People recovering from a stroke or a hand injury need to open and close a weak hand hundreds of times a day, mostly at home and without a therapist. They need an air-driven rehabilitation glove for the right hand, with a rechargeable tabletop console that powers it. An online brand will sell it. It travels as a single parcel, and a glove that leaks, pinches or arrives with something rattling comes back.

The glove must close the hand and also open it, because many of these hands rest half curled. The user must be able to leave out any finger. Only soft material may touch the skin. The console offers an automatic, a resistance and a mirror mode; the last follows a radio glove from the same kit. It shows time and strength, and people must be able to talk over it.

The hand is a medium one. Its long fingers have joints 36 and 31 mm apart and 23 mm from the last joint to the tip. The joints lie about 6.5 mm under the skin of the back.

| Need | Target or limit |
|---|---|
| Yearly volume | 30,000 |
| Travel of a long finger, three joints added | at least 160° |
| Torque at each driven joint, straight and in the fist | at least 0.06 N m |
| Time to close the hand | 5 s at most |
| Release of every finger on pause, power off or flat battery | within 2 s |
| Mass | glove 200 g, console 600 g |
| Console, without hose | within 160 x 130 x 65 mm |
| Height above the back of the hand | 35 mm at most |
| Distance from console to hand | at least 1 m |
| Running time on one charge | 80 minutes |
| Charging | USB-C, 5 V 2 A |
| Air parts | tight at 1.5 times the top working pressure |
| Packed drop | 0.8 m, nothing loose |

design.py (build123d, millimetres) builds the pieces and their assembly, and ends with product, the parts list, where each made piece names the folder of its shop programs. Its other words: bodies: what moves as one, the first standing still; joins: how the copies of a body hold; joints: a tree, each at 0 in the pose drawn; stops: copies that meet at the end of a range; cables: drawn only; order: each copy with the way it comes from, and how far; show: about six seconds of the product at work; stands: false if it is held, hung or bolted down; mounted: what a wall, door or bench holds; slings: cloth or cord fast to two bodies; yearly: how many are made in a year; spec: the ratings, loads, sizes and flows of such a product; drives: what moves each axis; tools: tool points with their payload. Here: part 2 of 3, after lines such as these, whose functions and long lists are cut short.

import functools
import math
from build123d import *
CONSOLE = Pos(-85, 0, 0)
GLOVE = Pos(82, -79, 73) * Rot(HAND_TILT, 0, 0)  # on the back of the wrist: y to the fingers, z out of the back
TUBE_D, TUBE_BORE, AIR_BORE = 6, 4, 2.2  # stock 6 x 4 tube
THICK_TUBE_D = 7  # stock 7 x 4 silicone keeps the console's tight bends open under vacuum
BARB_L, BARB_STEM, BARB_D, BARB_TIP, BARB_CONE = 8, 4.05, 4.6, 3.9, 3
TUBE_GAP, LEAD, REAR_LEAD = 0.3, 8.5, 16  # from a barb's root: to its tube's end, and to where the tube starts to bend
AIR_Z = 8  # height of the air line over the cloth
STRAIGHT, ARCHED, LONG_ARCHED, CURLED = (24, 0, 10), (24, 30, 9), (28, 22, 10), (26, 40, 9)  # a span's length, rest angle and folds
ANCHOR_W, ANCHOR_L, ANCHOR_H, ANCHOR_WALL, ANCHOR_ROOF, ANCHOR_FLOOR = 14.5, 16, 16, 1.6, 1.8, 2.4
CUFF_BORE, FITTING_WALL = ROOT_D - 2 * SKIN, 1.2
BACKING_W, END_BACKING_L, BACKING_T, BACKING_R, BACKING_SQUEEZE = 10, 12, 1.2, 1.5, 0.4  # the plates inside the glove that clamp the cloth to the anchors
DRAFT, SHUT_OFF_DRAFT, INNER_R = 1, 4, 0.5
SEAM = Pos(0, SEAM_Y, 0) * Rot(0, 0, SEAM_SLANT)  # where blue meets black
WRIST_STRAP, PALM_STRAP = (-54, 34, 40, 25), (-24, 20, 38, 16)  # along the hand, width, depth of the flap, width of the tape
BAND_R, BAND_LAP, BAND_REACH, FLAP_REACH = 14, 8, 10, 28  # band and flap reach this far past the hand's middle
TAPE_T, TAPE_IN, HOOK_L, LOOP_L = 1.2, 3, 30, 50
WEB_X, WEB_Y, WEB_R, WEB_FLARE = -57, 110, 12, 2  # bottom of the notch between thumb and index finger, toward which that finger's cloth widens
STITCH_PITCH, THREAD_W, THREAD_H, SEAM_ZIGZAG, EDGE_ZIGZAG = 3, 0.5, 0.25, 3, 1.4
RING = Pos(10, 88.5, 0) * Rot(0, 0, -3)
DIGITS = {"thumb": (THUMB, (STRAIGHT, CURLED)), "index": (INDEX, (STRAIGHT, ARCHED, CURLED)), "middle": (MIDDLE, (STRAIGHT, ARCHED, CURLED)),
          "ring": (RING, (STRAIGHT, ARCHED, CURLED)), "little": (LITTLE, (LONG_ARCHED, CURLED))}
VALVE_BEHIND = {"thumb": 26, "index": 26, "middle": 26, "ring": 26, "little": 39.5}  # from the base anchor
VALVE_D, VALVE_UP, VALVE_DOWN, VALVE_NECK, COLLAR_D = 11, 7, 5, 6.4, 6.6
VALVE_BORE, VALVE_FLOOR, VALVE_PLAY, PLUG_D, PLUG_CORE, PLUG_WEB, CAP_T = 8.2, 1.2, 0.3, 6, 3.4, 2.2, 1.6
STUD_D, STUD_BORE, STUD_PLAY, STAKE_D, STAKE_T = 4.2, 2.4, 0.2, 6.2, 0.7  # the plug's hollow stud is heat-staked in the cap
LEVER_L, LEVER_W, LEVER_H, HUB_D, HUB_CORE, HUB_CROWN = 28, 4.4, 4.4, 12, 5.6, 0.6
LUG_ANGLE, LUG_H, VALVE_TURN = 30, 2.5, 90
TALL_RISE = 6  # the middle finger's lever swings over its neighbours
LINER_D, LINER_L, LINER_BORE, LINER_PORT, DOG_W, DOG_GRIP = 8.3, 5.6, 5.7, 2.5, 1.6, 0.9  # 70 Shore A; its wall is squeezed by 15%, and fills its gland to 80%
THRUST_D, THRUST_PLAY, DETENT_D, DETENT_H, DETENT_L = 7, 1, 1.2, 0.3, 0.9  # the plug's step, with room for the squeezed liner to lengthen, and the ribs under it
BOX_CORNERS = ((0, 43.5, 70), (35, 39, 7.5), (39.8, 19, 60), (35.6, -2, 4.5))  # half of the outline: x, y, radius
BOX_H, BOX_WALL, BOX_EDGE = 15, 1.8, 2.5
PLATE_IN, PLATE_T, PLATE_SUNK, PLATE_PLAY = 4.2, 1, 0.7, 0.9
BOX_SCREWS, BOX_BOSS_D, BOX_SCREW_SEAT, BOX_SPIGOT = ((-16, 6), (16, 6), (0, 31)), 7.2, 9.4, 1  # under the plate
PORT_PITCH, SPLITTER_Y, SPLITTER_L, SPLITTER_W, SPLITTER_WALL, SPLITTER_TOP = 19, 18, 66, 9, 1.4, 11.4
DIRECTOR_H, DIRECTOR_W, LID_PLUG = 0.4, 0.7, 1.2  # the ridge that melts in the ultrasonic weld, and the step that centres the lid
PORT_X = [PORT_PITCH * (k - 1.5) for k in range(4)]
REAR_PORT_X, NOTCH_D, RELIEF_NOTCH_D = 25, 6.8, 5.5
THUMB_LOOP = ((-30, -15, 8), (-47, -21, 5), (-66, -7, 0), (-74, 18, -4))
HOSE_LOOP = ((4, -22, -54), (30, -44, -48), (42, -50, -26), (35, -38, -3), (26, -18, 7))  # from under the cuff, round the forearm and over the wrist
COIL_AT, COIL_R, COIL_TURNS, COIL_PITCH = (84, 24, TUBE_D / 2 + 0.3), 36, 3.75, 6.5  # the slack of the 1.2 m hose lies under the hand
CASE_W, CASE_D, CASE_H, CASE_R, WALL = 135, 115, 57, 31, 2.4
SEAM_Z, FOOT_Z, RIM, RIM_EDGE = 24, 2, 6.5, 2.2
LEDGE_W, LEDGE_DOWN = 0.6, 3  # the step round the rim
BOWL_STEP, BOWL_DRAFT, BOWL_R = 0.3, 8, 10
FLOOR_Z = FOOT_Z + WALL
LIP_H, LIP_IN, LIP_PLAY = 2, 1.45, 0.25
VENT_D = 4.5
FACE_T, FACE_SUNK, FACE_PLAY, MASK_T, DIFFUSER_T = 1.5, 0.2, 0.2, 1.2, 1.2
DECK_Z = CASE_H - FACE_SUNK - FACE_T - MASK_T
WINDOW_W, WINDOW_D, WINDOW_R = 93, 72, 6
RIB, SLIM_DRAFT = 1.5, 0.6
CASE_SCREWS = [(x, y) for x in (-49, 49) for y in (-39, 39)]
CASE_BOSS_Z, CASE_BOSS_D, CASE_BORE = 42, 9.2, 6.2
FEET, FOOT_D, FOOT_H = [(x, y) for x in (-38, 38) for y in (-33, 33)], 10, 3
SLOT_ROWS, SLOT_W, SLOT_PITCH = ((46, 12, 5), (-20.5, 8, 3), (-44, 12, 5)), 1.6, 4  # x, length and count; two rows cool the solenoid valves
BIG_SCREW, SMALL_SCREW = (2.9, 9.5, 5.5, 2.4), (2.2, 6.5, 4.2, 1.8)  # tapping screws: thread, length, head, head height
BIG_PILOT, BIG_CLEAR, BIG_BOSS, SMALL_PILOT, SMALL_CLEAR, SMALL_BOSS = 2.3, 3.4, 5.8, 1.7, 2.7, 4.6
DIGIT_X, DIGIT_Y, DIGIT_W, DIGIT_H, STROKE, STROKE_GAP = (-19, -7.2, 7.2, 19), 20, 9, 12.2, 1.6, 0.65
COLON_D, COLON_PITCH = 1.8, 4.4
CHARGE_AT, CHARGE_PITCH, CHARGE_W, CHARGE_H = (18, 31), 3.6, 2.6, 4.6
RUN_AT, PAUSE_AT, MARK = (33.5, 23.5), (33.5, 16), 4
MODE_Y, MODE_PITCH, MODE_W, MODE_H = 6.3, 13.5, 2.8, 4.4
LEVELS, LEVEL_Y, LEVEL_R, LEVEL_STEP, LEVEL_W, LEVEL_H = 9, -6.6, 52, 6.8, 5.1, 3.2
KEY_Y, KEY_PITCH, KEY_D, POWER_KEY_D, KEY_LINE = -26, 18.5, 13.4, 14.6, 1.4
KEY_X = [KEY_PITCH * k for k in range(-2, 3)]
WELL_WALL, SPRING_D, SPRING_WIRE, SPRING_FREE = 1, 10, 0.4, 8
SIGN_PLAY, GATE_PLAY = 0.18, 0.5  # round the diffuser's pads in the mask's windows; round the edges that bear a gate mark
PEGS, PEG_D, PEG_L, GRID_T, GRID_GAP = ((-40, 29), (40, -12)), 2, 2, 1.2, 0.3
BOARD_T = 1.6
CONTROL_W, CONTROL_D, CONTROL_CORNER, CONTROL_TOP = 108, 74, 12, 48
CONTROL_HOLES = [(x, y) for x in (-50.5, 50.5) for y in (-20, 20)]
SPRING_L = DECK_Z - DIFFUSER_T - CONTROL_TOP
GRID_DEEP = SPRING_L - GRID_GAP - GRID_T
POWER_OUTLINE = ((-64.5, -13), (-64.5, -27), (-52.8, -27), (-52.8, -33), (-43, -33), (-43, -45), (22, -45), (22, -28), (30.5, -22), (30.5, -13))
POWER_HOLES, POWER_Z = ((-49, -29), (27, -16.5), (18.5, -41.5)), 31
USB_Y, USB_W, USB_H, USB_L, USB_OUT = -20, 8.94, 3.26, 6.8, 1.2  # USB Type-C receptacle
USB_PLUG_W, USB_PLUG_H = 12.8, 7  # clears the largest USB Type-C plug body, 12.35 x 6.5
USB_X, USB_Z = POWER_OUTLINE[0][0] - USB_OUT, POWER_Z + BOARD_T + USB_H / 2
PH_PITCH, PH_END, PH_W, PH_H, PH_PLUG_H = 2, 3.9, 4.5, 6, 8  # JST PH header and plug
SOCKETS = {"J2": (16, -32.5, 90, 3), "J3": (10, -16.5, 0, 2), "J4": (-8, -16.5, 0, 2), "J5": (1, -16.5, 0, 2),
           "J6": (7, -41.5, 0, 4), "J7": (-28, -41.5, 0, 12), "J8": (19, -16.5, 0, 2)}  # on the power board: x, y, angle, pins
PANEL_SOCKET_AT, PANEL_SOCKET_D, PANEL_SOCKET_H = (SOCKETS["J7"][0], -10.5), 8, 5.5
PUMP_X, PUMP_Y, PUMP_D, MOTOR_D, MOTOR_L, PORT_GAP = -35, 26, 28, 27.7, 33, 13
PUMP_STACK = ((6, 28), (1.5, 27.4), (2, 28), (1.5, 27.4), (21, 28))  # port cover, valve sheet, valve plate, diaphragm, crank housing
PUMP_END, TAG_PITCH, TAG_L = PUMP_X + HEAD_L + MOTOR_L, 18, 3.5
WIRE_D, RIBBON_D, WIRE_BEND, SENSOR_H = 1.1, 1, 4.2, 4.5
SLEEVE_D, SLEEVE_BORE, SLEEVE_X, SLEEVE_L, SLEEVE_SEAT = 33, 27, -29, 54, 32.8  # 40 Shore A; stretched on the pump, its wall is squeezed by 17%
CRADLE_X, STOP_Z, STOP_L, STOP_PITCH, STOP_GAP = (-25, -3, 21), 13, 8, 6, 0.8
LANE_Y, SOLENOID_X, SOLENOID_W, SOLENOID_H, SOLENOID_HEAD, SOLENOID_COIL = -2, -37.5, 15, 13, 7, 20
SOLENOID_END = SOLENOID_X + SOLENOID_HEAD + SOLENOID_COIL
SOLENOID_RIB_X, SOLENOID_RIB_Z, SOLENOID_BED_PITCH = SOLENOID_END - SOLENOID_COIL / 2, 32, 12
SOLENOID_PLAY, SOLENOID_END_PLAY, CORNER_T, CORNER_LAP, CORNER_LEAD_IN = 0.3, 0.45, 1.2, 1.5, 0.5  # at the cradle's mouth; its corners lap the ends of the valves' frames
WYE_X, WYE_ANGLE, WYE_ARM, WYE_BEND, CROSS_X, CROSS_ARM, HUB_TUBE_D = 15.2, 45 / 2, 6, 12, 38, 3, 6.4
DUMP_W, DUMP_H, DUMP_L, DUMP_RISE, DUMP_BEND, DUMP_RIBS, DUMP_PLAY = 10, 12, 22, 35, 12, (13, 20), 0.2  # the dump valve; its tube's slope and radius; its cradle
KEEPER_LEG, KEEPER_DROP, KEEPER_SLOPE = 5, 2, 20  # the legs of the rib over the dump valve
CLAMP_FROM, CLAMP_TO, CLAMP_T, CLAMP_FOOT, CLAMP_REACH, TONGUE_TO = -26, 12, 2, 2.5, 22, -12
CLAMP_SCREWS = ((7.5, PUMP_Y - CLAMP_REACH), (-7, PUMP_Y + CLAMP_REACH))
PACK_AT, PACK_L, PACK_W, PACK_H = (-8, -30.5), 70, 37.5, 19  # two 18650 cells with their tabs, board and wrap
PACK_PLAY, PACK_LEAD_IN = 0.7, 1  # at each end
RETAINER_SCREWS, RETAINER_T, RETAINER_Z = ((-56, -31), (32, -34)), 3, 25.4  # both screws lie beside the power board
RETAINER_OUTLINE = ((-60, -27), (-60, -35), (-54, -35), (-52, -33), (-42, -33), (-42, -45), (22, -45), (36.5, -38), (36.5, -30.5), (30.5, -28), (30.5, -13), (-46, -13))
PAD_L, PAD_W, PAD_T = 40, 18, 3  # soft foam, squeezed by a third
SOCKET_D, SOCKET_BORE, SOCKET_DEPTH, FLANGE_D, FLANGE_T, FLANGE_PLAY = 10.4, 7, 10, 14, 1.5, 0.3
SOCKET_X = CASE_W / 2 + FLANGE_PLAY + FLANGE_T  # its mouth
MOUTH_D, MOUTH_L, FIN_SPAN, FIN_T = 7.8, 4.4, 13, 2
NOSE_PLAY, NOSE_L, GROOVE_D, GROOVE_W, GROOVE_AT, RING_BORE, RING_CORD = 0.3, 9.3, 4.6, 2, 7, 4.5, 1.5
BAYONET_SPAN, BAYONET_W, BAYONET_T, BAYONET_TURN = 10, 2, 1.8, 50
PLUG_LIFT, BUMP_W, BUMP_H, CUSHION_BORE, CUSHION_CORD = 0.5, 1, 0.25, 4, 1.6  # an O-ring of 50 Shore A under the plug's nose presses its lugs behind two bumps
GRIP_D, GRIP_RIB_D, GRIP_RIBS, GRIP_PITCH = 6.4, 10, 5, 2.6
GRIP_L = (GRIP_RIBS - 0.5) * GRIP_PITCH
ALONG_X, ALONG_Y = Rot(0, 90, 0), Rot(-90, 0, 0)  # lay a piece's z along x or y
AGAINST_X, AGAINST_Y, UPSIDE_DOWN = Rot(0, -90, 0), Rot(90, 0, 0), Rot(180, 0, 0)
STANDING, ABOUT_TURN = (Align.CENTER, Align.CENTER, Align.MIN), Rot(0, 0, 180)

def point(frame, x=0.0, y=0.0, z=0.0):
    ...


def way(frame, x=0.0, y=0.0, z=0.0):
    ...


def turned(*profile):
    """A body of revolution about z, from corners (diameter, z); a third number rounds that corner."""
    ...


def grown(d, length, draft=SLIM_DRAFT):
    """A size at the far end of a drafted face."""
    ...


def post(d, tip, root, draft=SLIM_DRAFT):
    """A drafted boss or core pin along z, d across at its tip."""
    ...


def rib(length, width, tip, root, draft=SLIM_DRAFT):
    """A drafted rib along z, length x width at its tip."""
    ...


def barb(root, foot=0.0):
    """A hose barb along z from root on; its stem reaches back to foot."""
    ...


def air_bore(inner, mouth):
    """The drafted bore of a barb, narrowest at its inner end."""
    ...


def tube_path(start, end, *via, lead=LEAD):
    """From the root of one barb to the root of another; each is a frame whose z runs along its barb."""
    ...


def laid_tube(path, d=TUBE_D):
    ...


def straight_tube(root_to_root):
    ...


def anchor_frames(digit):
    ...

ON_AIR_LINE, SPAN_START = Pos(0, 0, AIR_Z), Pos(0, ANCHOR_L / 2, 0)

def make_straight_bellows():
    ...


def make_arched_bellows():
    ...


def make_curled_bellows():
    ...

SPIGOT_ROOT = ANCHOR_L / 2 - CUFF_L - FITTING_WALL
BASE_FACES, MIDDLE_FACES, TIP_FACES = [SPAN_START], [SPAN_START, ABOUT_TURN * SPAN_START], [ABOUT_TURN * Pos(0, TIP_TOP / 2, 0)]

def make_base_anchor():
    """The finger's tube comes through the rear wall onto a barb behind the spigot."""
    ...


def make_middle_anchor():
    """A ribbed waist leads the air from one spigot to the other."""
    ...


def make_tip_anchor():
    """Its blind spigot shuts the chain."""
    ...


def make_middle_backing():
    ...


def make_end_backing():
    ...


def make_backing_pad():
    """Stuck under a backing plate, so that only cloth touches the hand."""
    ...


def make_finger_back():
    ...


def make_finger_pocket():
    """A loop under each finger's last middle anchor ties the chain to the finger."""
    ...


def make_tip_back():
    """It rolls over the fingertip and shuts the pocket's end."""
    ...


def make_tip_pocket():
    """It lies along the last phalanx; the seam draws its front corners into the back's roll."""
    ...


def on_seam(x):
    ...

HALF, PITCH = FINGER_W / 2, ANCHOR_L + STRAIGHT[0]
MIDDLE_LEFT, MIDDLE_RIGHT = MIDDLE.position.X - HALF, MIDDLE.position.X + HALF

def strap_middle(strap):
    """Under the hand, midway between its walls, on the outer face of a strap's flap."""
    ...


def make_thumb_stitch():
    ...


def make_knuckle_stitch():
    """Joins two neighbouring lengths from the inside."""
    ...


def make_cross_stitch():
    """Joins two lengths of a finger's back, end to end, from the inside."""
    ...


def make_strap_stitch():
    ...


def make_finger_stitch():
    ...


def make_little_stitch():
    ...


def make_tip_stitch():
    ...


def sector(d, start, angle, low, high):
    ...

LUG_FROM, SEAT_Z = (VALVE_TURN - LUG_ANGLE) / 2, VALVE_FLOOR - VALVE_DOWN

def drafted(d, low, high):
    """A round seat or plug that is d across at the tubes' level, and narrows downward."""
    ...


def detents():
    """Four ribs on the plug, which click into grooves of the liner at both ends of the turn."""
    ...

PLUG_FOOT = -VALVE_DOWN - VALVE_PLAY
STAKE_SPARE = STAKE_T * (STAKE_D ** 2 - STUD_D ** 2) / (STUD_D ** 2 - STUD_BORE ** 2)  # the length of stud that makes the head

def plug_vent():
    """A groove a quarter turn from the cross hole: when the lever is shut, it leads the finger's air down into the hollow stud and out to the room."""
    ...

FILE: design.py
def lever(rise, staked=True):
    """Lever and plug in one; the plug's cross hole lies along the lever, and its step keeps the liner on its dogs. Its foot sets the end play."""
    foot, collar, under = PLUG_FOOT, VALVE_UP - LUG_H, VALVE_UP + rise
    top, end = under + LEVER_H, foot - CAP_T - (0 if staked else STAKE_SPARE)
    with BuildPart() as part:
        with BuildSketch(Plane.XY.offset(under)) as wings:
            SlotOverall(LEVER_L, LEVER_W, rotation=90)
            Circle(HUB_D / 2)
            fillet([v for v in wings.vertices() if abs(abs(v.X) - LEVER_W / 2) < 0.01 and abs(v.Y) < HUB_D / 2], 3)
        extrude(amount=LEVER_H, taper=DRAFT)
        fillet(part.edges().group_by(Axis.Z)[-1], 0.8)
        add(turned((0, top), (HUB_D - 2, top), (HUB_CORE + 1.4, top + HUB_CROWN, 2), (0, top + HUB_CROWN)))
        add(turned((0, end), (STUD_D, end), (STUD_D, foot), (LINER_BORE - 0.3, foot), (grown(PLUG_D, foot + 1), foot + 1), (grown(PLUG_D, collar), collar), (0, collar)))
        if staked:
            add(post(STAKE_D, end, end + STAKE_T, 0))
        add([drafted(THRUST_D, LINER_L / 2 + THRUST_PLAY, collar), drafted(VALVE_BORE - VALVE_PLAY, collar, VALVE_UP), *detents()])
        if rise:
            add(post(VALVE_D - 0.3, VALVE_UP, under))
        add([sector(VALVE_D - 0.3, side + LUG_FROM, LUG_ANGLE, collar, VALVE_UP) for side in (0, 180)])
        add(turned((0, PLUG_WEB), (PLUG_CORE - 0.2, PLUG_WEB, INNER_R), (PLUG_CORE, collar + 1), (HUB_CORE - 0.2, VALVE_UP), (HUB_CORE, top + HUB_CROWN), (0, top + HUB_CROWN)), mode=Mode.SUBTRACT)
        add(turned((0, -PLUG_WEB), (STUD_BORE - 0.1, -PLUG_WEB, 0.3), (STUD_BORE, foot), (STUD_BORE, end), (0, end)), mode=Mode.SUBTRACT)
        add([facing * air_bore(0, VALVE_D) for facing in (ALONG_Y, AGAINST_Y)], mode=Mode.SUBTRACT)
        add(plug_vent(), mode=Mode.SUBTRACT)
        with Locations(*[(0, side * (LEVER_L + HUB_D - 3) / 4, 0) for side in (1, -1)]):
            add(rib(1.4, (LEVER_L - HUB_D) / 2 - 1.5, top - 1.6, under, DRAFT), mode=Mode.SUBTRACT)
    return part.part


def make_valve_lever():
    return lever(0)


def make_tall_valve_lever():
    return lever(TALL_RISE)


def make_valve_cap():
    """Staked against the plug's foot, it keeps the plug in its body; the head lies sunk in its underside."""
    hole, recess = STUD_D + STUD_PLAY, STAKE_D + 2 * STUD_PLAY
    return turned((hole, 0), (hole, STAKE_T - CAP_T), (recess, STAKE_T - CAP_T), (recess + 0.1, -CAP_T), (VALVE_D - 0.8, -CAP_T), (VALVE_D - 0.1, 0.5 - CAP_T), (VALVE_D, 0))


def valve_frame(digit):
    return DIGITS[digit][0] * Pos(0, -VALVE_BEHIND[digit], AIR_Z)


def valve_port(digit, facing):
    return valve_frame(digit) * facing * Pos(0, 0, VALVE_NECK)


def make_finger_tube():
    return straight_tube(VALVE_BEHIND["index"] + SPIGOT_ROOT - VALVE_NECK)


def make_little_finger_tube():
    return straight_tube(VALVE_BEHIND["little"] + SPIGOT_ROOT - VALVE_NECK)


# ================================================================ Distributor
FINGERS = ("index", "middle", "ring", "little")
OUTLETS = {digit: Pos(x, SPLITTER_Y + SPLITTER_W / 2, AIR_Z) * ALONG_Y for digit, x in zip(FINGERS, PORT_X)}
OUTLETS["thumb"] = Pos(-REAR_PORT_X, SPLITTER_Y - SPLITTER_W / 2, AIR_Z) * AGAINST_Y
INLET = Pos(REAR_PORT_X, SPLITTER_Y - SPLITTER_W / 2, AIR_Z) * AGAINST_Y
PLUG_AT = CONSOLE * Pos(SOCKET_X + PLUG_LIFT, LANE_Y, SEAM_Z) * ALONG_X


@functools.cache
def feed_path(digit):
    return tube_path(OUTLETS[digit], valve_port(digit, AGAINST_Y), *(THUMB_LOOP if digit == "thumb" else ()), lead=REAR_LEAD if digit == "thumb" else LEAD)


def make_feed_tube(digit):
    return laid_tube(feed_path(digit))


def hose_path():
    """From the plug into the coil's lowest turn, and from its top turn to the glove."""
    plug, inlet = PLUG_AT * Pos(0, 0, GRIP_L), GLOVE * INLET
    coil = Pos(COIL_AT) * Rot(0, 0, -90) * Helix(COIL_PITCH, COIL_TURNS * COIL_PITCH, COIL_R)
    with BuildLine() as path:
        Line(point(plug, z=TUBE_GAP), point(plug, z=LEAD))
        Spline(point(plug, z=LEAD), coil @ 0, tangents=(way(plug, z=1), coil % 0))
        add(coil)
        Spline(coil @ 1, *[point(GLOVE, *place) for place in HOSE_LOOP], point(inlet, z=REAR_LEAD), tangents=(coil % 1, way(inlet, z=-1)))
        Line(point(inlet, z=REAR_LEAD), point(inlet, z=TUBE_GAP))
    return path.wire()


def make_supply_hose():
    return laid_tube(GLOVE.inverse() * hose_path())


def box_outline(inset=0.0):
    corners = [*BOX_CORNERS, *[(-x, y, r) for x, y, r in BOX_CORNERS[:0:-1]]]
    with BuildSketch() as outline:
        Polygon(*[(x, y) for x, y, _ in corners[::-1]], align=None)
        if inset:
            offset(amount=-inset, kind=Kind.INTERSECTION, mode=Mode.REPLACE)
        for x, y, radius in corners:
            fillet(outline.vertices().sort_by_distance((x, y, 0))[0], max(radius - inset, 0.8))
    return outline.sketch


def box_half(inset, height, edge):
    """A drafted tub from the tubes' level up or down, with a rounded far edge."""
    with BuildPart() as part:
        for z, more in ((AIR_Z, 0), (AIR_Z + height, grown(0, abs(height) / 2, 2))):
            with BuildSketch(Plane.XY.offset(z)):
                add(box_outline(inset + more))
        loft(ruled=True)
        if edge:
            fillet(part.edges().group_by(Axis.Z)[-1 if height > 0 else 0], edge)
    return part.part


def box_notches(reach=0.0):
    """The six tubes' ways through the wall; the two at the wrist grip their tubes against a pull."""
    front = BOX_CORNERS[1][1] + 1
    crossings = [(min((feed_path(digit) @ (k / 60) for k in range(61)), key=lambda p: abs(p.Y - front)).X, front - 5, ALONG_Y, NOTCH_D) for digit in FINGERS]
    crossings += [(x, 3, AGAINST_Y, RELIEF_NOTCH_D) for x in (-REAR_PORT_X, REAR_PORT_X)]
    return [Pos(x, y, AIR_Z) * facing * post(d, 0, 10 + reach, 0) for x, y, facing, d in crossings]


def box_screw_pockets():
    return [Pos(x, y, 0) * post(SMALL_SCREW[2] + 0.6, BOX_SCREW_SEAT, BOX_H, DRAFT) for x, y in BOX_SCREWS]


def make_distributor_base():
    with BuildPart() as part:
        add(box_half(0, -AIR_Z, 1))
        add(box_half(BOX_WALL, BOX_WALL - AIR_Z, 0), mode=Mode.SUBTRACT)
        with Locations(*BOX_SCREWS):
            add(post(SMALL_BOSS, AIR_Z, 1))
            add(post(SMALL_PILOT, BOX_WALL, AIR_Z, 0), mode=Mode.SUBTRACT)
        with Locations(*[(x, SPLITTER_Y + side * (SPLITTER_W + RIB + 0.4) / 2) for x in (-PORT_PITCH, PORT_PITCH) for side in (1, -1)]):
            add(rib(5, RIB, AIR_Z - 2, 1, DRAFT))  # these seat the splitter
        with Locations(*[(side * (SPLITTER_L + RIB + 0.4) / 2, SPLITTER_Y) for side in (1, -1)]):
            add(rib(RIB, 6, AIR_Z - 2, 1, DRAFT))
        add(box_notches(), mode=Mode.SUBTRACT)
    return part.part


def make_distributor_cover():
    with BuildPart() as part:
        add(box_half(0, BOX_H - AIR_Z, BOX_EDGE))
        add(box_half(BOX_WALL, BOX_H - AIR_Z - BOX_WALL, BOX_EDGE - BOX_WALL), mode=Mode.SUBTRACT)
        extrude(Pos(0, 0, BOX_H) * box_outline(PLATE_IN - PLATE_PLAY), amount=-PLATE_SUNK, mode=Mode.SUBTRACT)
        with Locations(*BOX_SCREWS):
            add(post(BOX_BOSS_D, AIR_Z - BOX_SPIGOT, BOX_H - 1, DRAFT))
            add(post(SMALL_BOSS + 0.3, AIR_Z, AIR_Z - BOX_SPIGOT, 3), mode=Mode.SUBTRACT)  # these centre the cover on the base's bosses
            Hole(SMALL_CLEAR / 2)
        add(box_notches() + box_screw_pockets(), mode=Mode.SUBTRACT)
    return part.part


def make_distributor_plate():
    with BuildPart() as part:
        extrude(box_outline(PLATE_IN), amount=PLATE_T)
    return part.part


def splitter_room(top=SPLITTER_TOP):
    floor = BOX_WALL + SPLITTER_WALL
    with BuildPart() as part:
        with BuildSketch(Plane.XY.offset(floor)):
            RectangleRounded(SPLITTER_L - 2 * SPLITTER_WALL - 0.3, SPLITTER_W - 2 * SPLITTER_WALL - 0.3, 2)
        extrude(amount=top - floor, taper=-DRAFT)
    return Pos(0, SPLITTER_Y, 0) * part.part


def splitter_bores(facing):
    return [port * air_bore(-SPLITTER_WALL - 0.6, BARB_L) for port in (*OUTLETS.values(), INLET) if way(port, z=1).Y * facing > 0]


def make_splitter():
    """One inlet and five outlets on a rounded chamber."""
    with BuildPart() as part:
        for height in (SPLITTER_TOP, BOX_WALL):
            with BuildSketch(Plane.XY.offset(AIR_Z)):
                with Locations((0, SPLITTER_Y)):
                    RectangleRounded(SPLITTER_L, SPLITTER_W, 3.4)
            extrude(amount=height - AIR_Z, taper=DRAFT)
        add([port * barb(0, -1) for port in (*OUTLETS.values(), INLET)])
        add([splitter_room(), *splitter_bores(1), *splitter_bores(-1)], mode=Mode.SUBTRACT)
    return part.part


def make_splitter_lid():
    """It stands on its energy director, on the middle of the splitter's rim, until the horn melts that ridge flat and seals the chamber."""
    with BuildPart() as part:
        with BuildSketch():
            RectangleRounded(SPLITTER_L - 0.2, SPLITTER_W - 0.2, 3.3)
        extrude(amount=SPLITTER_WALL, taper=DRAFT)
        with BuildSketch():
            RectangleRounded(SPLITTER_L - 2 * SPLITTER_WALL - 0.2, SPLITTER_W - 2 * SPLITTER_WALL - 0.2, 2.1)
        extrude(amount=-LID_PLUG, taper=3)
        with BuildSketch():
            for more, mode in ((DIRECTOR_W, Mode.ADD), (-DIRECTOR_W, Mode.SUBTRACT)):
                RectangleRounded(SPLITTER_L - SPLITTER_WALL + more, SPLITTER_W - SPLITTER_WALL + more, 2.7 + more / 2, mode=mode)
        extrude(amount=-DIRECTOR_H, taper=35)
    return part.part


def make_hose_plug():
    """Nose with an O-ring and two bayonet lugs toward -z; ribbed grip and barb toward +z."""
    ribs = [(d, (k + share) * GRIP_PITCH) for k in range(GRIP_RIBS) for d, share in ((GRIP_D, 0), (GRIP_RIB_D, 0), (GRIP_RIB_D, 0.5), (GRIP_D, 0.5))]
    nose, neck, near, far = SOCKET_BORE - NOSE_PLAY, MOUTH_D - NOSE_PLAY, GROOVE_W / 2 - GROOVE_AT, -GROOVE_W / 2 - GROOVE_AT
    with BuildPart() as part:
        add(turned((0, -NOSE_L), (nose - 1.2, -NOSE_L), (nose, 0.6 - NOSE_L), (nose, far), (GROOVE_D, far), (GROOVE_D, near), (nose, near),
                   (nose, -MOUTH_L), (neck, 0.6 - MOUTH_L), (neck, 0), *ribs[1:-1], (0, GRIP_L)))
        with BuildSketch(Plane.XY.offset(-FLANGE_T - PLUG_LIFT)):
            Circle(BAYONET_SPAN / 2)
            Rectangle(BAYONET_SPAN, BAYONET_W, mode=Mode.INTERSECT)
        extrude(amount=-BAYONET_T)
        add(barb(GRIP_L))
        add([air_bore(GRIP_L / 2, mouth) for mouth in (-NOSE_L, GRIP_L + BARB_L)], mode=Mode.SUBTRACT)
    return part.part


def make_o_ring(bore, cord):
    with BuildPart() as part:
        Torus((bore + cord) / 2, cord / 2)
    return part.part


# ================================================================ Console: shells and panel
def case_form(inset, start, end, draft):
    """The console's rounded outline, inset at z = start, narrowing by the draft toward z = end."""
    with BuildPart() as part:
        with BuildSketch(Plane.XY.offset(start)):
            RectangleRounded(CASE_W - 2 * inset, CASE_D - 2 * inset, CASE_R - inset)
        extrude(amount=end - start, taper=draft)
    return part.part


def bowl(inset):
    with BuildPart() as part:
        add(case_form(BOWL_STEP + inset, SEAM_Z, FOOT_Z + inset, BOWL_DRAFT))
        fillet(part.edges().group_by(Axis.Z)[0], BOWL_R - inset)
    return part.part


def seam_holes(reach=0.0):
    """The air vent in front and the air socket's seat on the right, half in each shell."""
    return [Pos(0, WALL + 2 - CASE_D / 2, SEAM_Z) * AGAINST_Y * post(VENT_D, 0, 6 + reach, 0),
            Pos(CASE_W / 2 - WALL - 2, LANE_Y, SEAM_Z) * ALONG_X * (post(SOCKET_D + 0.3, 0, 6 + reach, 0) + rib(FIN_T + 0.3, FIN_SPAN + 0.4, 0, 6 + reach, 0))]


def usb_window(reach=0.0):
    """The charging socket's notch in the left wall of the upper shell."""
    with BuildPart() as part:
        with BuildSketch(Plane.YZ.offset(WALL + 2 - CASE_W / 2)) as notch:
            with Locations((USB_Y, USB_Z + USB_PLUG_H / 2)):
                Trapezoid(grown(USB_PLUG_W, 15, SHUT_OFF_DRAFT), 15, 90 - SHUT_OFF_DRAFT, align=(Align.CENTER, Align.MAX))
            fillet(notch.vertices().group_by(Axis.Y)[-1], 1.2)
        extrude(amount=-6 - reach)
    return part.part


def deck_window():
    with BuildPart() as part:
        with BuildSketch(Plane.XY.offset(DECK_Z - WALL)):
            RectangleRounded(WINDOW_W, WINDOW_D, WINDOW_R)
        extrude(amount=WALL, taper=-DRAFT)
    return part.part


def dump_keeper():
    """A rib that keeps the dump valve in its cradle; a leg reaches past each end of the valve, and their slopes lead it in."""
    seat = DUMP_AT.Z + DUMP_H / 2 + DUMP_PLAY
    with BuildPart() as part:
        add(rib(RIB, DUMP_L + 2 * KEEPER_LEG, seat - KEEPER_DROP, DECK_Z - 1))
        add(rib(3 * RIB, DUMP_L + 2 * DUMP_PLAY, seat, seat - KEEPER_DROP, KEEPER_SLOPE), mode=Mode.SUBTRACT)
    return part.part


def make_upper_shell():
    with BuildPart() as part:
        add(case_form(LEDGE_W, SEAM_Z, CASE_H, DRAFT))
        fillet(part.edges().group_by(Axis.Z)[-1], RIM_EDGE)
        add(case_form(0, SEAM_Z, CASE_H - LEDGE_DOWN, DRAFT))
        add(case_form(WALL, SEAM_Z, CASE_H - WALL, DRAFT), mode=Mode.SUBTRACT)
        add(case_form(RIM - 1.8, CASE_H - 1, DECK_Z - WALL, DRAFT))  # the deck
        add(case_form(RIM - 0.1, CASE_H, DECK_Z, 2), mode=Mode.SUBTRACT)  # recess for mask and face
        add(case_form(RIM - 0.7, CASE_H, CASE_H - 0.7, 45), mode=Mode.SUBTRACT)
        add(deck_window(), mode=Mode.SUBTRACT)
        add(case_form(LIP_IN - LIP_PLAY, SEAM_Z, SEAM_Z + LIP_H + 0.2, DRAFT), mode=Mode.SUBTRACT)  # rebate for the lip
        with Locations(*CASE_SCREWS):
            add(post(BIG_BOSS, CASE_BOSS_Z, DECK_Z - 1))
            add(post(BIG_PILOT - 0.1, DECK_Z - WALL, CASE_BOSS_Z), mode=Mode.SUBTRACT)
        with Locations(*CONTROL_HOLES):
            add(post(SMALL_BOSS, CONTROL_TOP, DECK_Z - 1))
            add(post(SMALL_PILOT, DECK_Z, CONTROL_TOP, 0), mode=Mode.SUBTRACT)
        with Locations((DUMP_AT.X + 1.5, DUMP_AT.Y - DUMP_L / 2)):
            add(dump_keeper())
        add([*seam_holes(), usb_window()], mode=Mode.SUBTRACT)
    return part.part


def bowl_pockets():
    """What the underside's steel forms: screw wells, foot recesses and cooling slots."""
    wells = [Pos(x, y, 0) * post(CASE_BORE, CASE_BOSS_Z - 2, 0) for x, y in CASE_SCREWS]
    recesses = [Pos(x, y, 0) * post(FOOT_D + 0.6, FOOT_H, 0, 3) for x, y in FEET]
    slots = [Pos(x, LANE_Y + SLOT_PITCH * (k - (count - 1) / 2), 0) * rib(length, SLOT_W, FLOOR_Z, 0, 3) for x, length, count in SLOT_ROWS for k in range(count)]
    return wells + recesses + slots


def usb_tongue():
    """The part of the lower shell that rises into the notch, up to the charging socket."""
    with BuildPart() as part:
        add(case_form(BOWL_STEP, SEAM_Z, USB_Z - USB_PLUG_H / 2, DRAFT))
        add(case_form(BOWL_STEP + WALL - 0.2, SEAM_Z, CASE_H, -DRAFT), mode=Mode.SUBTRACT)
        with Locations((-CASE_W / 2, USB_Y)):
            add(rib(4 * WALL, USB_PLUG_W + 0.2, USB_Z, SEAM_Z, SHUT_OFF_DRAFT), mode=Mode.INTERSECT)
    return part.part


def bay_end(root):
    """A rib at one end of the battery, with a lead-in toward -x."""
    with BuildPart() as part:
        add(rib(RIB, 6, PACK_H - 2, root))
        chamfer(part.edges().group_by(Axis.Z)[-1].sort_by(Axis.X)[0], PACK_LEAD_IN)
    return part.part


def solenoid_cheek(root):
    """One side of the solenoid valves' cradle; its corners turn in past both ends of their frames, and have a lead-in."""
    room, side = SOLENOID_COIL + 2 * SOLENOID_END_PLAY, SOLENOID_W / 2 + SOLENOID_PLAY
    inner, outer = SOLENOID_W / 2 - CORNER_LAP, side + RIB
    with BuildPart() as part:
        with Locations((0, (inner + outer) / 2)):
            add(rib(room + 2 * CORNER_T, outer - inner, SOLENOID_RIB_Z, root))
        add(rib(room, 2 * side, SOLENOID_RIB_Z, root, -SLIM_DRAFT), mode=Mode.SUBTRACT)
        chamfer(part.edges().group_by(Axis.Z)[-1].filter_by(Axis.Y).sort_by(Axis.X)[1:3], CORNER_LEAD_IN)
    return part.part


def make_lower_shell():
    root = FLOOR_Z - 1
    with BuildPart() as part:
        add(bowl(0))
        add(bowl(WALL), mode=Mode.SUBTRACT)
        with BuildPart() as lip:
            add(case_form(LIP_IN, SEAM_Z, SEAM_Z + LIP_H, DRAFT))
            add(case_form(BOWL_STEP + WALL, SEAM_Z, SEAM_Z + LIP_H, -DRAFT), mode=Mode.SUBTRACT)
            with Locations((0, -CASE_D / 2)):
                add(rib(VENT_D, 4 * WALL, SEAM_Z, CASE_H, DRAFT), mode=Mode.SUBTRACT)
            with Locations((CASE_W / 2, LANE_Y)):
                add(rib(4 * WALL, FIN_SPAN + 0.4, SEAM_Z, CASE_H, DRAFT), mode=Mode.SUBTRACT)
        add(usb_tongue())
        with BuildPart() as furniture:
            with Locations(*[(x, PUMP_Y - 0.7) for x in CRADLE_X]):
                add(rib(RIB, SLEEVE_SEAT + 4.6, SEAM_Z - 3, root))
            with Locations(Pos(CRADLE_X[0] - 2, PUMP_Y, SEAM_Z) * ALONG_X):
                Cylinder(SLEEVE_SEAT / 2, SLEEVE_L, align=STANDING, mode=Mode.SUBTRACT)
            with Locations((PUMP_X - STOP_GAP - STOP_L / 2, PUMP_Y), (PUMP_END + STOP_GAP + STOP_L / 2, PUMP_Y)):
                with GridLocations(0, STOP_PITCH, 1, 2):
                    add(rib(STOP_L, RIB, STOP_Z, root))
            with Locations((SOLENOID_RIB_X, LANE_Y)):
                with PolarLocations(0, 2):
                    add(solenoid_cheek(root))
                with GridLocations(SOLENOID_BED_PITCH, 0, 2, 1):
                    add(rib(RIB, SOLENOID_W + 2, SEAM_Z - SOLENOID_H, root))
            with Locations(*[(PACK_AT[0] + x, PACK_AT[1] - PACK_W / 2 - 3.4) for x in (-20, 20)]):
                add(rib(RIB, 6, PACK_H, root))
            with Locations((PACK_AT[0] + 20, PACK_AT[1] + (PACK_W + RIB) / 2 + 0.4)):
                add(rib(8, RIB, PACK_H - 2, root))
            with Locations((PACK_AT[0], PACK_AT[1] + 5)):
                with PolarLocations((PACK_L + RIB) / 2 + PACK_PLAY, 2):
                    add(bay_end(root))
            with Locations(*[(DUMP_AT.X, DUMP_AT.Y - along) for along in DUMP_RIBS]):
                add(rib(DUMP_W + 2 * DUMP_PLAY + 2 * RIB, RIB, DUMP_AT.Z, root))
                add(rib(DUMP_W + DUMP_PLAY, 3 * RIB, DUMP_AT.Z - DUMP_H / 2, DUMP_AT.Z, 2 * DRAFT), mode=Mode.SUBTRACT)
            for places, top in ((CLAMP_SCREWS, SEAM_Z), (RETAINER_SCREWS, RETAINER_Z)):
                with Locations(*places):
                    add(post(BIG_BOSS, top, root))
                    add(post(BIG_PILOT - 0.2, FLOOR_Z + 2, top), mode=Mode.SUBTRACT)
            with Locations(*CASE_SCREWS):
                add(post(CASE_BOSS_D, CASE_BOSS_Z, root))
            with BuildPart(mode=Mode.INTERSECT):
                add(bowl(WALL / 2))
                add(case_form(WALL, SEAM_Z, CASE_H, 0))
        add(bowl_pockets() + seam_holes(), mode=Mode.SUBTRACT)
        with Locations(*CASE_SCREWS):
            Hole(BIG_CLEAR / 2)
    return part.part


def face_outline(play):
    with BuildSketch() as outline:
        RectangleRounded(CASE_W - 2 * (RIM + play), CASE_D - 2 * (RIM + play), CASE_R - RIM - play)
    return outline.sketch


def make_face_window():
    with BuildPart() as part:
        extrude(face_outline(FACE_PLAY), amount=FACE_T)
    return part.part


def level_frames():
    return [Pos(0, LEVEL_Y + LEVEL_R) * Rot(0, 0, LEVEL_STEP * (k - (LEVELS - 1) / 2)) * Pos(0, -LEVEL_R) for k in range(LEVELS)]


def digit_windows():
    x, y, s, g = DIGIT_W / 2, DIGIT_H / 2, STROKE, STROKE_GAP
    with BuildSketch() as digit:
        Polygon((x, y - g), (x - s, y - s - g), (x - s, s / 2 + g), (x - s / 2, g), (x, g), align=None)
        mirror(about=Plane.YZ)
        Polygon((x - g, y), (g - x, y), (s + g - x, y - s), (x - s - g, y - s), align=None)
        mirror(about=Plane.XZ)
        Polygon(*[(side * a, side * b) for side in (1, -1) for a, b in ((x - s - g, -s / 2), (x - s / 2 - g, 0), (x - s - g, s / 2))], align=None)
    return digit.sketch


def ring_window(d, gap, both=True):
    """A ring, broken at the top, or at both sides by the webs that carry its middle."""
    with BuildSketch() as ring:
        Circle(d / 2)
        Circle(d / 2 - KEY_LINE, mode=Mode.SUBTRACT)
        if both:
            Rectangle(d + 1, gap, mode=Mode.SUBTRACT)
        else:
            Rectangle(gap, d, align=(Align.CENTER, Align.MIN), mode=Mode.SUBTRACT)
    return ring.sketch


def run_and_pause(run, pause, size):
    with BuildSketch() as marks:
        with Locations(run):
            Polygon((-0.4 * size, -size / 2), (0.4 * size, 0), (-0.4 * size, size / 2), align=None)
        with Locations(pause):
            with GridLocations(KEY_LINE + 1, 0, 2, 1):
                Rectangle(KEY_LINE, size)
    return marks.sketch


@functools.cache
def signs():
    """All that is lit from behind: digits, battery, run and pause marks, modes, level arc and keys."""
    mode, plus, power, minus, start = [(x, KEY_Y) for x in KEY_X]
    bar = KEY_D - 4 * KEY_LINE
    with BuildSketch() as sketch:
        with Locations(*[(x, DIGIT_Y) for x in DIGIT_X]):
            add(digit_windows())
        with Locations((0, DIGIT_Y)):
            with GridLocations(0, COLON_PITCH, 1, 2):
                Circle(COLON_D / 2)
        with Locations(CHARGE_AT):
            with Locations((0, 0), (CHARGE_PITCH, 0)):
                Rectangle(CHARGE_W, CHARGE_H)
            with Locations((-CHARGE_PITCH, 0)):
                Trapezoid(CHARGE_H, CHARGE_W, 65, rotation=90)
        add(run_and_pause(RUN_AT, PAUSE_AT, MARK))
        with Locations(*[(x + side * (MODE_W + KEY_LINE) / 2, MODE_Y) for x in (-MODE_PITCH, 0) for side in (1, -1)]):
            SlotOverall(MODE_H, MODE_W, rotation=90)
        with Locations((MODE_PITCH, MODE_Y)):
            SlotOverall(2 * MODE_W, MODE_H)
        with Locations(*level_frames()):
            Rectangle(LEVEL_W, LEVEL_H)
        with Locations(mode, plus, minus, start):
            add(ring_window(KEY_D, KEY_LINE))
        with Locations(mode):
            add(ring_window(bar - KEY_LINE / 2, MARK - KEY_LINE, both=False))
        with Locations(plus, minus):
            Rectangle(bar, KEY_LINE)
        with Locations(plus):
            Rectangle(KEY_LINE, bar)
        with Locations(power):
            add(ring_window(POWER_KEY_D, KEY_LINE))
            add(ring_window(bar + KEY_LINE, MARK, both=False))
            Rectangle(KEY_LINE, bar / 2 + KEY_LINE / 2, align=(Align.CENTER, Align.MIN))
        with Locations(start):
            add(run_and_pause((-2.2, 0), (2, 0), MARK - 0.4))
    return sketch.sketch


def make_light_mask():
    with BuildPart() as part:
        extrude(face_outline(GATE_PLAY), amount=MASK_T)
        extrude(signs(), amount=MASK_T, dir=(0, 0, 1), mode=Mode.SUBTRACT)
    return part.part


def light_wells():
    """A well for each of the display's LEDs, by the sign that it lights: place, width and depth."""
    wells = {}
    for k, x in enumerate(DIGIT_X):
        for name, dx, dy, w, d in (("a", 0, 4.5, 3.4, 3.6), ("b", 4, 3.4, 2.6, 5.8), ("c", 4, -3.4, 2.6, 5.8), ("d", 0, -4.5, 3.4, 3.6),
                                   ("e", -4, -3.4, 2.6, 5.8), ("f", -4, 3.4, 2.6, 5.8), ("g", 0, 0, 3.4, 3.4)):
            wells[f"digit {k} {name}"] = (Pos(x + dx, DIGIT_Y + dy), w, d)
    wells["colon"] = (Pos(0, DIGIT_Y), 1.8, DIGIT_H + 0.4)
    wells.update({"run": (Pos(*RUN_AT), MARK + 1, 6.5), "pause": (Pos(*PAUSE_AT), MARK + 1, 6.5)})
    wells.update({f"charge {k}": (Pos(CHARGE_AT[0] + CHARGE_PITCH * (k - 1), CHARGE_AT[1]), CHARGE_W, CHARGE_H) for k in range(3)})
    wells.update({f"mode {k}": (Pos(MODE_PITCH * (k - 1), MODE_Y), MODE_PITCH - WELL_WALL, MODE_H + 1) for k in range(3)})
    wells.update({f"level {k}": (frame, LEVEL_W - 0.2, LEVEL_H + 0.4) for k, frame in enumerate(level_frames())})
    return wells


def display_outline():
    with BuildSketch() as outline:
        RectangleRounded(WINDOW_W - 2 * GATE_PLAY, WINDOW_D - 2 * GATE_PLAY, WINDOW_R)
    return outline.sketch


def make_diffuser():
    """A milky plate under the mask, with a pad in each of its windows."""
    with BuildPart() as part:
        extrude(display_outline(), amount=DIFFUSER_T)
        pads = [Face(sign.outer_wire().offset_2d(-SIGN_PLAY, Kind.INTERSECTION)) for sign in signs().faces()]
        extrude([Pos(0, 0, DIFFUSER_T) * pad for pad in pads], amount=MASK_T - 0.1, dir=(0, 0, 1))
    return part.part

def grid_openings():
    return [*[at * rib(w - 0.3, d - 0.3, GRID_T, -GRID_DEEP) for at, w, d in light_wells().values()], *[Pos(x, KEY_Y, 0) * post(POWER_KEY_D, GRID_T, -GRID_DEEP, DRAFT) for x in KEY_X]]


def make_light_grid():
    """Opaque wells on the control board keep each LED's light to its own window."""
    with BuildPart() as part:
        extrude(display_outline(), amount=GRID_T)
        add([at * rib(w + 2 * WELL_WALL, d + 2 * WELL_WALL, -GRID_DEEP, 0.5) for at, w, d in light_wells().values()])
        with Locations(*[(x, KEY_Y) for x in KEY_X]):
            add(post(POWER_KEY_D + 2 * WELL_WALL + 0.6, -GRID_DEEP, 0.5, DRAFT))
        add(grid_openings(), mode=Mode.SUBTRACT)
        with Locations(*PEGS):
            add([post(PEG_D + 1, -GRID_DEEP, 0.5), post(PEG_D, -GRID_DEEP - PEG_L, 0)])
    return part.part


def make_touch_spring():
    return turned((SPRING_D - 2 * SPRING_WIRE, 0), (SPRING_D, 0), (SPRING_D, SPRING_L), (SPRING_D - 2 * SPRING_WIRE, SPRING_L))


def make_foot():
    return turned((0, -FOOT_H), (0.84 * FOOT_D, -FOOT_H), (FOOT_D, 0), (0, 0))


# ================================================================ Console: inside, all
def make_control_board():
    with BuildPart() as part:
        with BuildSketch() as outline:
            Rectangle(CONTROL_W, CONTROL_D)
            chamfer(outline.vertices(), CONTROL_CORNER)
        extrude(amount=BOARD_T)
        with Locations(*CONTROL_HOLES):
            Hole(SMALL_CLEAR / 2)
        with Locations(*PEGS):
            Hole(PEG_D / 2 + 0.25)
    return part.part


def make_power_board():
    with BuildPart() as part:
        with BuildSketch() as outline:
            Polygon(*POWER_OUTLINE, align=None)
            fillet(outline.vertices(), 1)
        extrude(amount=BOARD_T)
        with Locations(*POWER_HOLES):
            Hole(SMALL_CLEAR / 2)
    return part.part


def make_usb_socket():
    with BuildPart() as part:
        with BuildSketch(Plane.YZ):
            RectangleRounded(USB_W, USB_H, 1.3)
        extrude(amount=USB_L)
        with BuildSketch(Plane.YZ):
            RectangleRounded(8.34, 2.56, 1)
            Rectangle(6.7, 0.7, mode=Mode.SUBTRACT)
        extrude(amount=USB_L - 1, mode=Mode.SUBTRACT)
    return part.part


def make_connector(pins):
    """An upright JST PH header with its keyed plug in it."""
    length = (pins - 1) * PH_PITCH + PH_END
    with BuildPart() as part:
        Box(length, PH_W, PH_H, align=STANDING)
        Box(length - 0.4, PH_W - 1.2, PH_PLUG_H, align=STANDING)
        with Locations((0, -PH_W / 2, 2)):
            Box(length - 3.6, 1, PH_H, align=STANDING, mode=Mode.SUBTRACT)
    return part.part


def make_panel_connector():
    """A side-entry JST PH header with its plug, which points to -y."""
    length = (SOCKETS["J7"][3] - 1) * PH_PITCH + PH_END
    with BuildPart() as part:
        Box(length + 2, PANEL_SOCKET_D - 2, PANEL_SOCKET_H, align=(Align.CENTER, Align.CENTER, Align.MAX))
        with Locations((0, -2, -PANEL_SOCKET_H / 2)):
            Box(length - 0.4, PANEL_SOCKET_D - 2, PH_W - 1.2)
    return part.part


def make_pump_head():
    """Three rubber cups on a wobble plate, under a valve plate; the upper port blows, the lower one draws."""
    with BuildPart() as part:
        z = 0
        for length, d in PUMP_STACK:
            with Locations((0, 0, z)):
                Cylinder(d / 2, length, align=STANDING)
            z += length
        with Locations(*[Pos(side * PORT_GAP / 2, 0, 0) * UPSIDE_DOWN for side in (1, -1)]):
            add(barb(0))
            add(air_bore(-4, BARB_L), mode=Mode.SUBTRACT)
        with PolarLocations(PUMP_D / 2 - 2.6, 3, 30):
            add(turned((0, -1.2), (2.4, -1.2), (3.6, -0.6), (3.6, 0), (0, 0)))  # its three tie screws
    return part.part


def make_pump_motor():
    with BuildPart() as part:
        Cylinder(MOTOR_D / 2, MOTOR_L, align=STANDING)
        fillet(part.edges().group_by(Axis.Z)[-1], 0.8)
        with Locations((0, 0, MOTOR_L)):
            Cylinder(4, 2, align=STANDING)  # the rear bush
            with GridLocations(0, TAG_PITCH, 1, 2):
                Box(2.4, 0.5, TAG_L, align=STANDING)
    return part.part


def make_pump_sleeve():
    return turned((SLEEVE_BORE, 0), (SLEEVE_D, 0), (SLEEVE_D, SLEEVE_L), (SLEEVE_BORE, SLEEVE_L))


def under_clamp():
    """The room under the clamp: round the sleeve, and under the tongue."""
    with BuildPart() as part:
        with BuildSketch(Plane.YZ):
            Circle(SLEEVE_SEAT / 2)
        extrude(amount=2 * SLEEVE_L, both=True)
        with Locations((CLAMP_FROM - SLEEVE_L / 2, -PUMP_Y, 0)):
            add(rib(SLEEVE_L + 2 * (TONGUE_TO - CLAMP_FROM), 2 * PUMP_Y, SOLENOID_H, -1, SHUT_OFF_DRAFT))
    return part.part


def make_pump_clamp():
    """An arch over the sleeved pump, on its axis; the tongue holds the solenoid valves down."""
    reach, width = CLAMP_REACH + 3, CLAMP_TO - CLAMP_FROM
    with BuildPart() as part:
        with BuildSketch(Plane.YZ.offset(CLAMP_FROM)):
            Circle(SLEEVE_SEAT / 2 + CLAMP_T)
        extrude(amount=width)
        for x, y in CLAMP_SCREWS:
            with Locations((x, math.copysign(reach / 2, y - PUMP_Y))):
                add(rib(8, reach, CLAMP_FOOT, 0, DRAFT))
        tongue = PUMP_Y - LANE_Y + SOLENOID_W / 2 - 1
        with Locations(((CLAMP_FROM + TONGUE_TO) / 2, -tongue / 2)):
            add(rib(TONGUE_TO - CLAMP_FROM - 1, tongue, SOLENOID_H + CLAMP_T, SOLENOID_H, DRAFT))
        with Locations(((CLAMP_FROM + CLAMP_TO) / 2, 0)):
            add(rib(grown(width, -PUMP_D, DRAFT), 4 * PUMP_Y, PUMP_D, 0, DRAFT), mode=Mode.INTERSECT)
        add(under_clamp(), mode=Mode.SUBTRACT)
        with Locations(*[(x, y - PUMP_Y) for x, y in CLAMP_SCREWS]):
            Hole(BIG_CLEAR / 2)
    return part.part


def make_solenoid_valve():
    """Three ways along x: the pump at the head, the glove at the far end, room air at the side."""
    length = SOLENOID_HEAD + SOLENOID_COIL
    with BuildPart() as part:
        with Locations((SOLENOID_HEAD + SOLENOID_COIL / 2, 0, 0)):
            Box(SOLENOID_COIL, SOLENOID_W, SOLENOID_H)
            Box(SOLENOID_COIL - 2.4, SOLENOID_W, SOLENOID_H - 2.4, mode=Mode.SUBTRACT)
            Cylinder(SOLENOID_H / 2 - 1.4, SOLENOID_COIL, rotation=(0, 90, 0))
        add([ALONG_X * post(SOLENOID_H - 2, 0, SOLENOID_HEAD, 0), AGAINST_X * barb(0), ALONG_X * barb(length, length)])
        with Locations(Pos(SOLENOID_HEAD / 2, 0, 0) * ALONG_Y):
            Cylinder(1.5, SOLENOID_W / 2 + 2, align=STANDING)
            add(post(1.6, 3, SOLENOID_W, 0), mode=Mode.SUBTRACT)
        add(ALONG_X * post(AIR_BORE, -BARB_L, length + BARB_L, 0), mode=Mode.SUBTRACT)
    return part.part


def fitting(*ports):
    """A barbed nylon fitting: each port is (facing, distance of its barb's root)."""
    with BuildPart() as part:
        Sphere(HUB_TUBE_D / 2)
        for facing, arm in ports:
            add([facing * post(HUB_TUBE_D - 1, 0, arm, 0), facing * barb(arm)])
        add([facing * post(AIR_BORE, -1, arm + BARB_L, 0) for facing, arm in ports], mode=Mode.SUBTRACT)
    return part.part


WYE_LEGS = [Rot(0, side * WYE_ANGLE, 0) * AGAINST_X for side in (1, -1)]


def make_wye():
    return fitting((ALONG_X, CROSS_ARM), *[(leg, WYE_ARM + 1.5) for leg in WYE_LEGS])


def make_cross():
    return fitting(*[(facing, CROSS_ARM) for facing in (ALONG_X, AGAINST_X, ALONG_Y, AGAINST_Y)])


def make_tee():
    return fitting(*[(facing, CROSS_ARM) for facing in (ALONG_Y, AGAINST_Y, ALONG_X)])


def make_pump_tube():
    """A half loop from a pump port round to its solenoid valve."""
    radius, turn = (PUMP_Y - LANE_Y) / 2, SOLENOID_X - BARB_L - 0.5
    with BuildLine() as path:
        Line((PUMP_X - TUBE_GAP, PUMP_Y), (turn, PUMP_Y))
        JernArc((turn, PUMP_Y), (-1, 0), radius, 180)
        Line((turn, LANE_Y), (SOLENOID_X - TUBE_GAP, LANE_Y))
    return laid_tube(path.wire(), THICK_TUBE_D)


def make_solenoid_tube():
    """One bend, between the roots of the valve's barb and the wye's."""
    level, wye = SOLENOID_H / 2, Pos(WYE_X, 0, 0) * WYE_LEGS[0]
    with BuildLine() as path:
        FilletPolyline((SOLENOID_END + TUBE_GAP, 0, level), point(wye, z=level / math.sin(math.radians(WYE_ANGLE))), point(wye, z=WYE_ARM + 1.5 + TUBE_GAP), radius=WYE_BEND)
    return laid_tube(path.wire())


SHORT_TUBE = CROSS_X - WYE_X - 2 * CROSS_ARM


def make_short_tube():
    return straight_tube(SHORT_TUBE)


TEE = Pos(CROSS_X, LANE_Y + 2 * CROSS_ARM + SHORT_TUBE, SEAM_Z) * Rot(0, -DUMP_RISE, 0)  # its branch rises toward the right wall
DUMP_AT = point(TEE, CROSS_ARM + LEAD + DUMP_BEND, -DUMP_BEND - LEAD)  # the root of the dump valve's barb


def make_dump_tube():
    """A quarter turn from the tee's branch to the dump valve."""
    with BuildLine() as path:
        out = Line((CROSS_ARM + TUBE_GAP, 0), (CROSS_ARM + LEAD, 0))
        bend = JernArc(out @ 1, (1, 0), DUMP_BEND, -90)
        Line(bend @ 1, bend @ 1 + Vector(0, TUBE_GAP - LEAD))
    return laid_tube(path.wire(), THICK_TUBE_D)


def make_dump_valve():
    """Two ways along y: the glove's line on the barb, room air at the far end. Its spring holds it open; only current shuts it."""
    with BuildPart() as part:
        Box(DUMP_W, DUMP_L, DUMP_H, align=(Align.CENTER, Align.MAX, Align.CENTER))
        add(ALONG_Y * barb(0))
        add(ALONG_Y * post(AIR_BORE, -4, BARB_L, 0), mode=Mode.SUBTRACT)
        add(AGAINST_Y * post(AIR_BORE, 5, DUMP_L, 0), mode=Mode.SUBTRACT)
    return part.part


def make_relief_valve():
    with BuildPart() as part:
        add([UPSIDE_DOWN * barb(0), turned((0, 0), (9, 0), (9, 6), (7, 6), (7, 9), (0, 9))])
        add(post(AIR_BORE, -BARB_L, 2, 0), mode=Mode.SUBTRACT)
    return part.part


def make_pressure_sensor():
    with BuildPart() as part:
        add(UPSIDE_DOWN * barb(0))
        Box(10, 10, SENSOR_H - 1, align=STANDING)
        with Locations((0, 0, SENSOR_H - 1)):
            Box(13, 13, 1, align=STANDING)
        add(post(AIR_BORE, -BARB_L, 1.5, 0), mode=Mode.SUBTRACT)
    return part.part


SOCKET_ROOT = SOCKET_DEPTH + FITTING_WALL + 0.3


def socket_room():
    """The plug's way in: a mouth that the O-ring passes freely, a keyway for each lug, and the sealing bore."""
    with BuildPart() as part:
        add(turned((0, 0), (MOUTH_D + 0.8, 0), (MOUTH_D, 0.5), (MOUTH_D, MOUTH_L), (SOCKET_BORE, MOUTH_L + 0.9), (SOCKET_BORE, SOCKET_DEPTH), (0, SOCKET_DEPTH)))
        Box(BAYONET_SPAN + 2 * NOSE_PLAY, BAYONET_W + 2 * NOSE_PLAY, FLANGE_T, align=STANDING)
    return part.part


def make_air_socket():
    """Its mouth is at z = 0. Two flanges hold it in the wall and two fins against turning; the plug's lugs turn over a bump each into windows behind the outer flange."""
    inner, turn = 2 * FLANGE_PLAY + FLANGE_T + WALL + 1.2, math.radians(BAYONET_TURN)
    entry, stop = BAYONET_W / 2 + NOSE_PLAY, BAYONET_SPAN / 2 * math.sin(turn) + BAYONET_W / 2 * math.cos(turn)
    bump_r = BUMP_W ** 2 / (8 * BUMP_H) + BUMP_H / 2
    with BuildPart() as part:
        add(turned((0, 0), (FLANGE_D - 1, 0), (FLANGE_D, 0.5), (FLANGE_D, FLANGE_T), (SOCKET_D, FLANGE_T), (SOCKET_D, inner), (FLANGE_D, inner), (FLANGE_D, inner + FLANGE_T),
                   (SOCKET_D, inner + FLANGE_T), (SOCKET_D, SOCKET_ROOT), (0, SOCKET_ROOT)))
        with Locations((0, 0, FLANGE_T)):
            Box(FIN_T, FIN_SPAN, inner - FLANGE_T, align=STANDING)
            with PolarLocations(0, 2):
                with Locations((FLANGE_D / 4 + FIN_T / 2, (stop - entry) / 2)):
                    Box(FLANGE_D / 2, entry + stop, BAYONET_T + 2 * NOSE_PLAY, align=STANDING, mode=Mode.SUBTRACT)
        with PolarLocations(0, 2):
            with Locations((0, entry + BUMP_W / 2, FLANGE_T + BUMP_H - bump_r)):
                Cylinder(bump_r, SOCKET_D / 2, rotation=(0, 90, 0), align=STANDING)
        add(barb(SOCKET_ROOT, SOCKET_ROOT))
        add([socket_room(), air_bore(SOCKET_DEPTH, SOCKET_ROOT + BARB_L)], mode=Mode.SUBTRACT)
    return part.part


def make_battery_pack():
    with BuildPart() as part:
        with BuildSketch(Plane.YZ):
            SlotOverall(PACK_W, PACK_H)
        extrude(amount=PACK_L / 2, both=True)
        fillet(part.edges().group_by(Axis.X)[0] + part.edges().group_by(Axis.X)[-1], 1)
    return part.part


def make_battery_pad():
    with BuildPart() as part:
        with BuildSketch():
            RectangleRounded(PAD_L, PAD_W, 3)
        extrude(amount=PAD_T)
    return part.part


def make_battery_retainer():
    """Holds the battery down and carries the power board."""
    with BuildPart() as part:
        with BuildSketch() as outline:
            Polygon(*RETAINER_OUTLINE, align=None)
            fillet(outline.vertices(), 2)
        extrude(amount=RETAINER_T, taper=DRAFT)
        with Locations(*POWER_HOLES):
            add(post(SMALL_BOSS, POWER_Z - RETAINER_Z, 1, DRAFT))
            add(post(SMALL_PILOT - 0.1, 0, POWER_Z - RETAINER_Z), mode=Mode.SUBTRACT)
        with Locations(*RETAINER_SCREWS):
            Hole(BIG_CLEAR / 2)
    return part.part


# ================================================================ Places
FRAMES = {digit: [GLOVE * frame for frame in anchor_frames(digit)] for digit in DIGITS}
SPANS = [(digit, k) for digit, (_, spans) in DIGITS.items() for k in range(len(spans))]
SPANS_AT = {span: [(digit, k) for digit, k in SPANS if DIGITS[digit][1][k] == span] for span in (STRAIGHT, ARCHED, LONG_ARCHED, CURLED)}
MIDDLES = [(digit, k) for digit, k in SPANS if k]
LONG = ("index", "middle", "ring")
LOW_LEVERS, STRAPS = ("thumb", "index", "ring", "little"), {"Wrist": WRIST_STRAP, "Palm": PALM_STRAP}
STITCH_X = (EDGE_ZIGZAG / 2 + THREAD_W + 0.2 - HALF, HALF - EDGE_ZIGZAG / 2 - THREAD_W - 0.2)
CROSS_SEAMS = [*MIDDLES, ("little", 0)]
ANCHORS = [(digit, k) for digit in DIGITS for k in range(len(FRAMES[digit]))]
KNUCKLE_SEAMS = [Pos(*on_seam(x)) for x in (WEB_X, MIDDLE_LEFT, MIDDLE_RIGHT)] + [RING * Pos(HALF, 0, 0)]
PUMP_AT = CONSOLE * Pos(0, PUMP_Y, SEAM_Z)
CROSS_AT = CONSOLE * Pos(CROSS_X, LANE_Y, SEAM_Z)
POWER_TOP = POWER_Z + BOARD_T
PANEL_SOCKET = CONSOLE * Pos(*PANEL_SOCKET_AT, CONTROL_TOP - BOARD_T)


def backing_at(digit, k):
    """A tip anchor's plate is a base anchor's, turned about."""
    return FRAMES[digit][k] * (TIP_FACES[0] * SPAN_START.inverse() if k == len(DIGITS[digit][1]) else Pos())


def pad_at(digit, k):
    return backing_at(digit, k) * Pos(0, 0 if (digit, k) in MIDDLES else (ANCHOR_L - END_BACKING_L) / 2 + 1, 0)


def tape_at(strap, hooks):
    """Each tape starts just inside the free end of the cloth that it is sewn on."""
    return GLOVE * SEAM * strap_middle(strap) * (Pos(BAND_REACH - TAPE_IN - HOOK_L / 2, 0, -TAPE_T) if hooks else Pos(TAPE_IN + LOOP_L / 2 - FLAP_REACH, 0, 0))


def socket_at(ref):
    x, y, angle, _ = SOCKETS[ref]
    return CONSOLE * Pos(x, y, POWER_TOP) * Rot(0, 0, angle)


if __name__ == "__main__":
    base_anchor, middle_anchor, tip_anchor, middle_backing, end_backing = make_base_anchor(), make_middle_anchor(), make_tip_anchor(), make_middle_backing(), make_end_backing()
    straight, arched, curled = make_straight_bellows(), make_arched_bellows(), make_curled_bellows()
    finger_back, finger_pocket, tip_back, tip_pocket = make_finger_back(), make_finger_pocket(), make_tip_back(), make_tip_pocket()
    finger_stitch, little_stitch, tip_stitch, cross_stitch = make_finger_stitch(), make_little_stitch(), make_tip_stitch(), make_cross_stitch()
    backing_pad, finger_tube = make_backing_pad(), make_finger_tube()
    thumb_stitch, strap_stitch, knuckle_stitch = make_thumb_stitch(), make_strap_stitch(), make_knuckle_stitch()
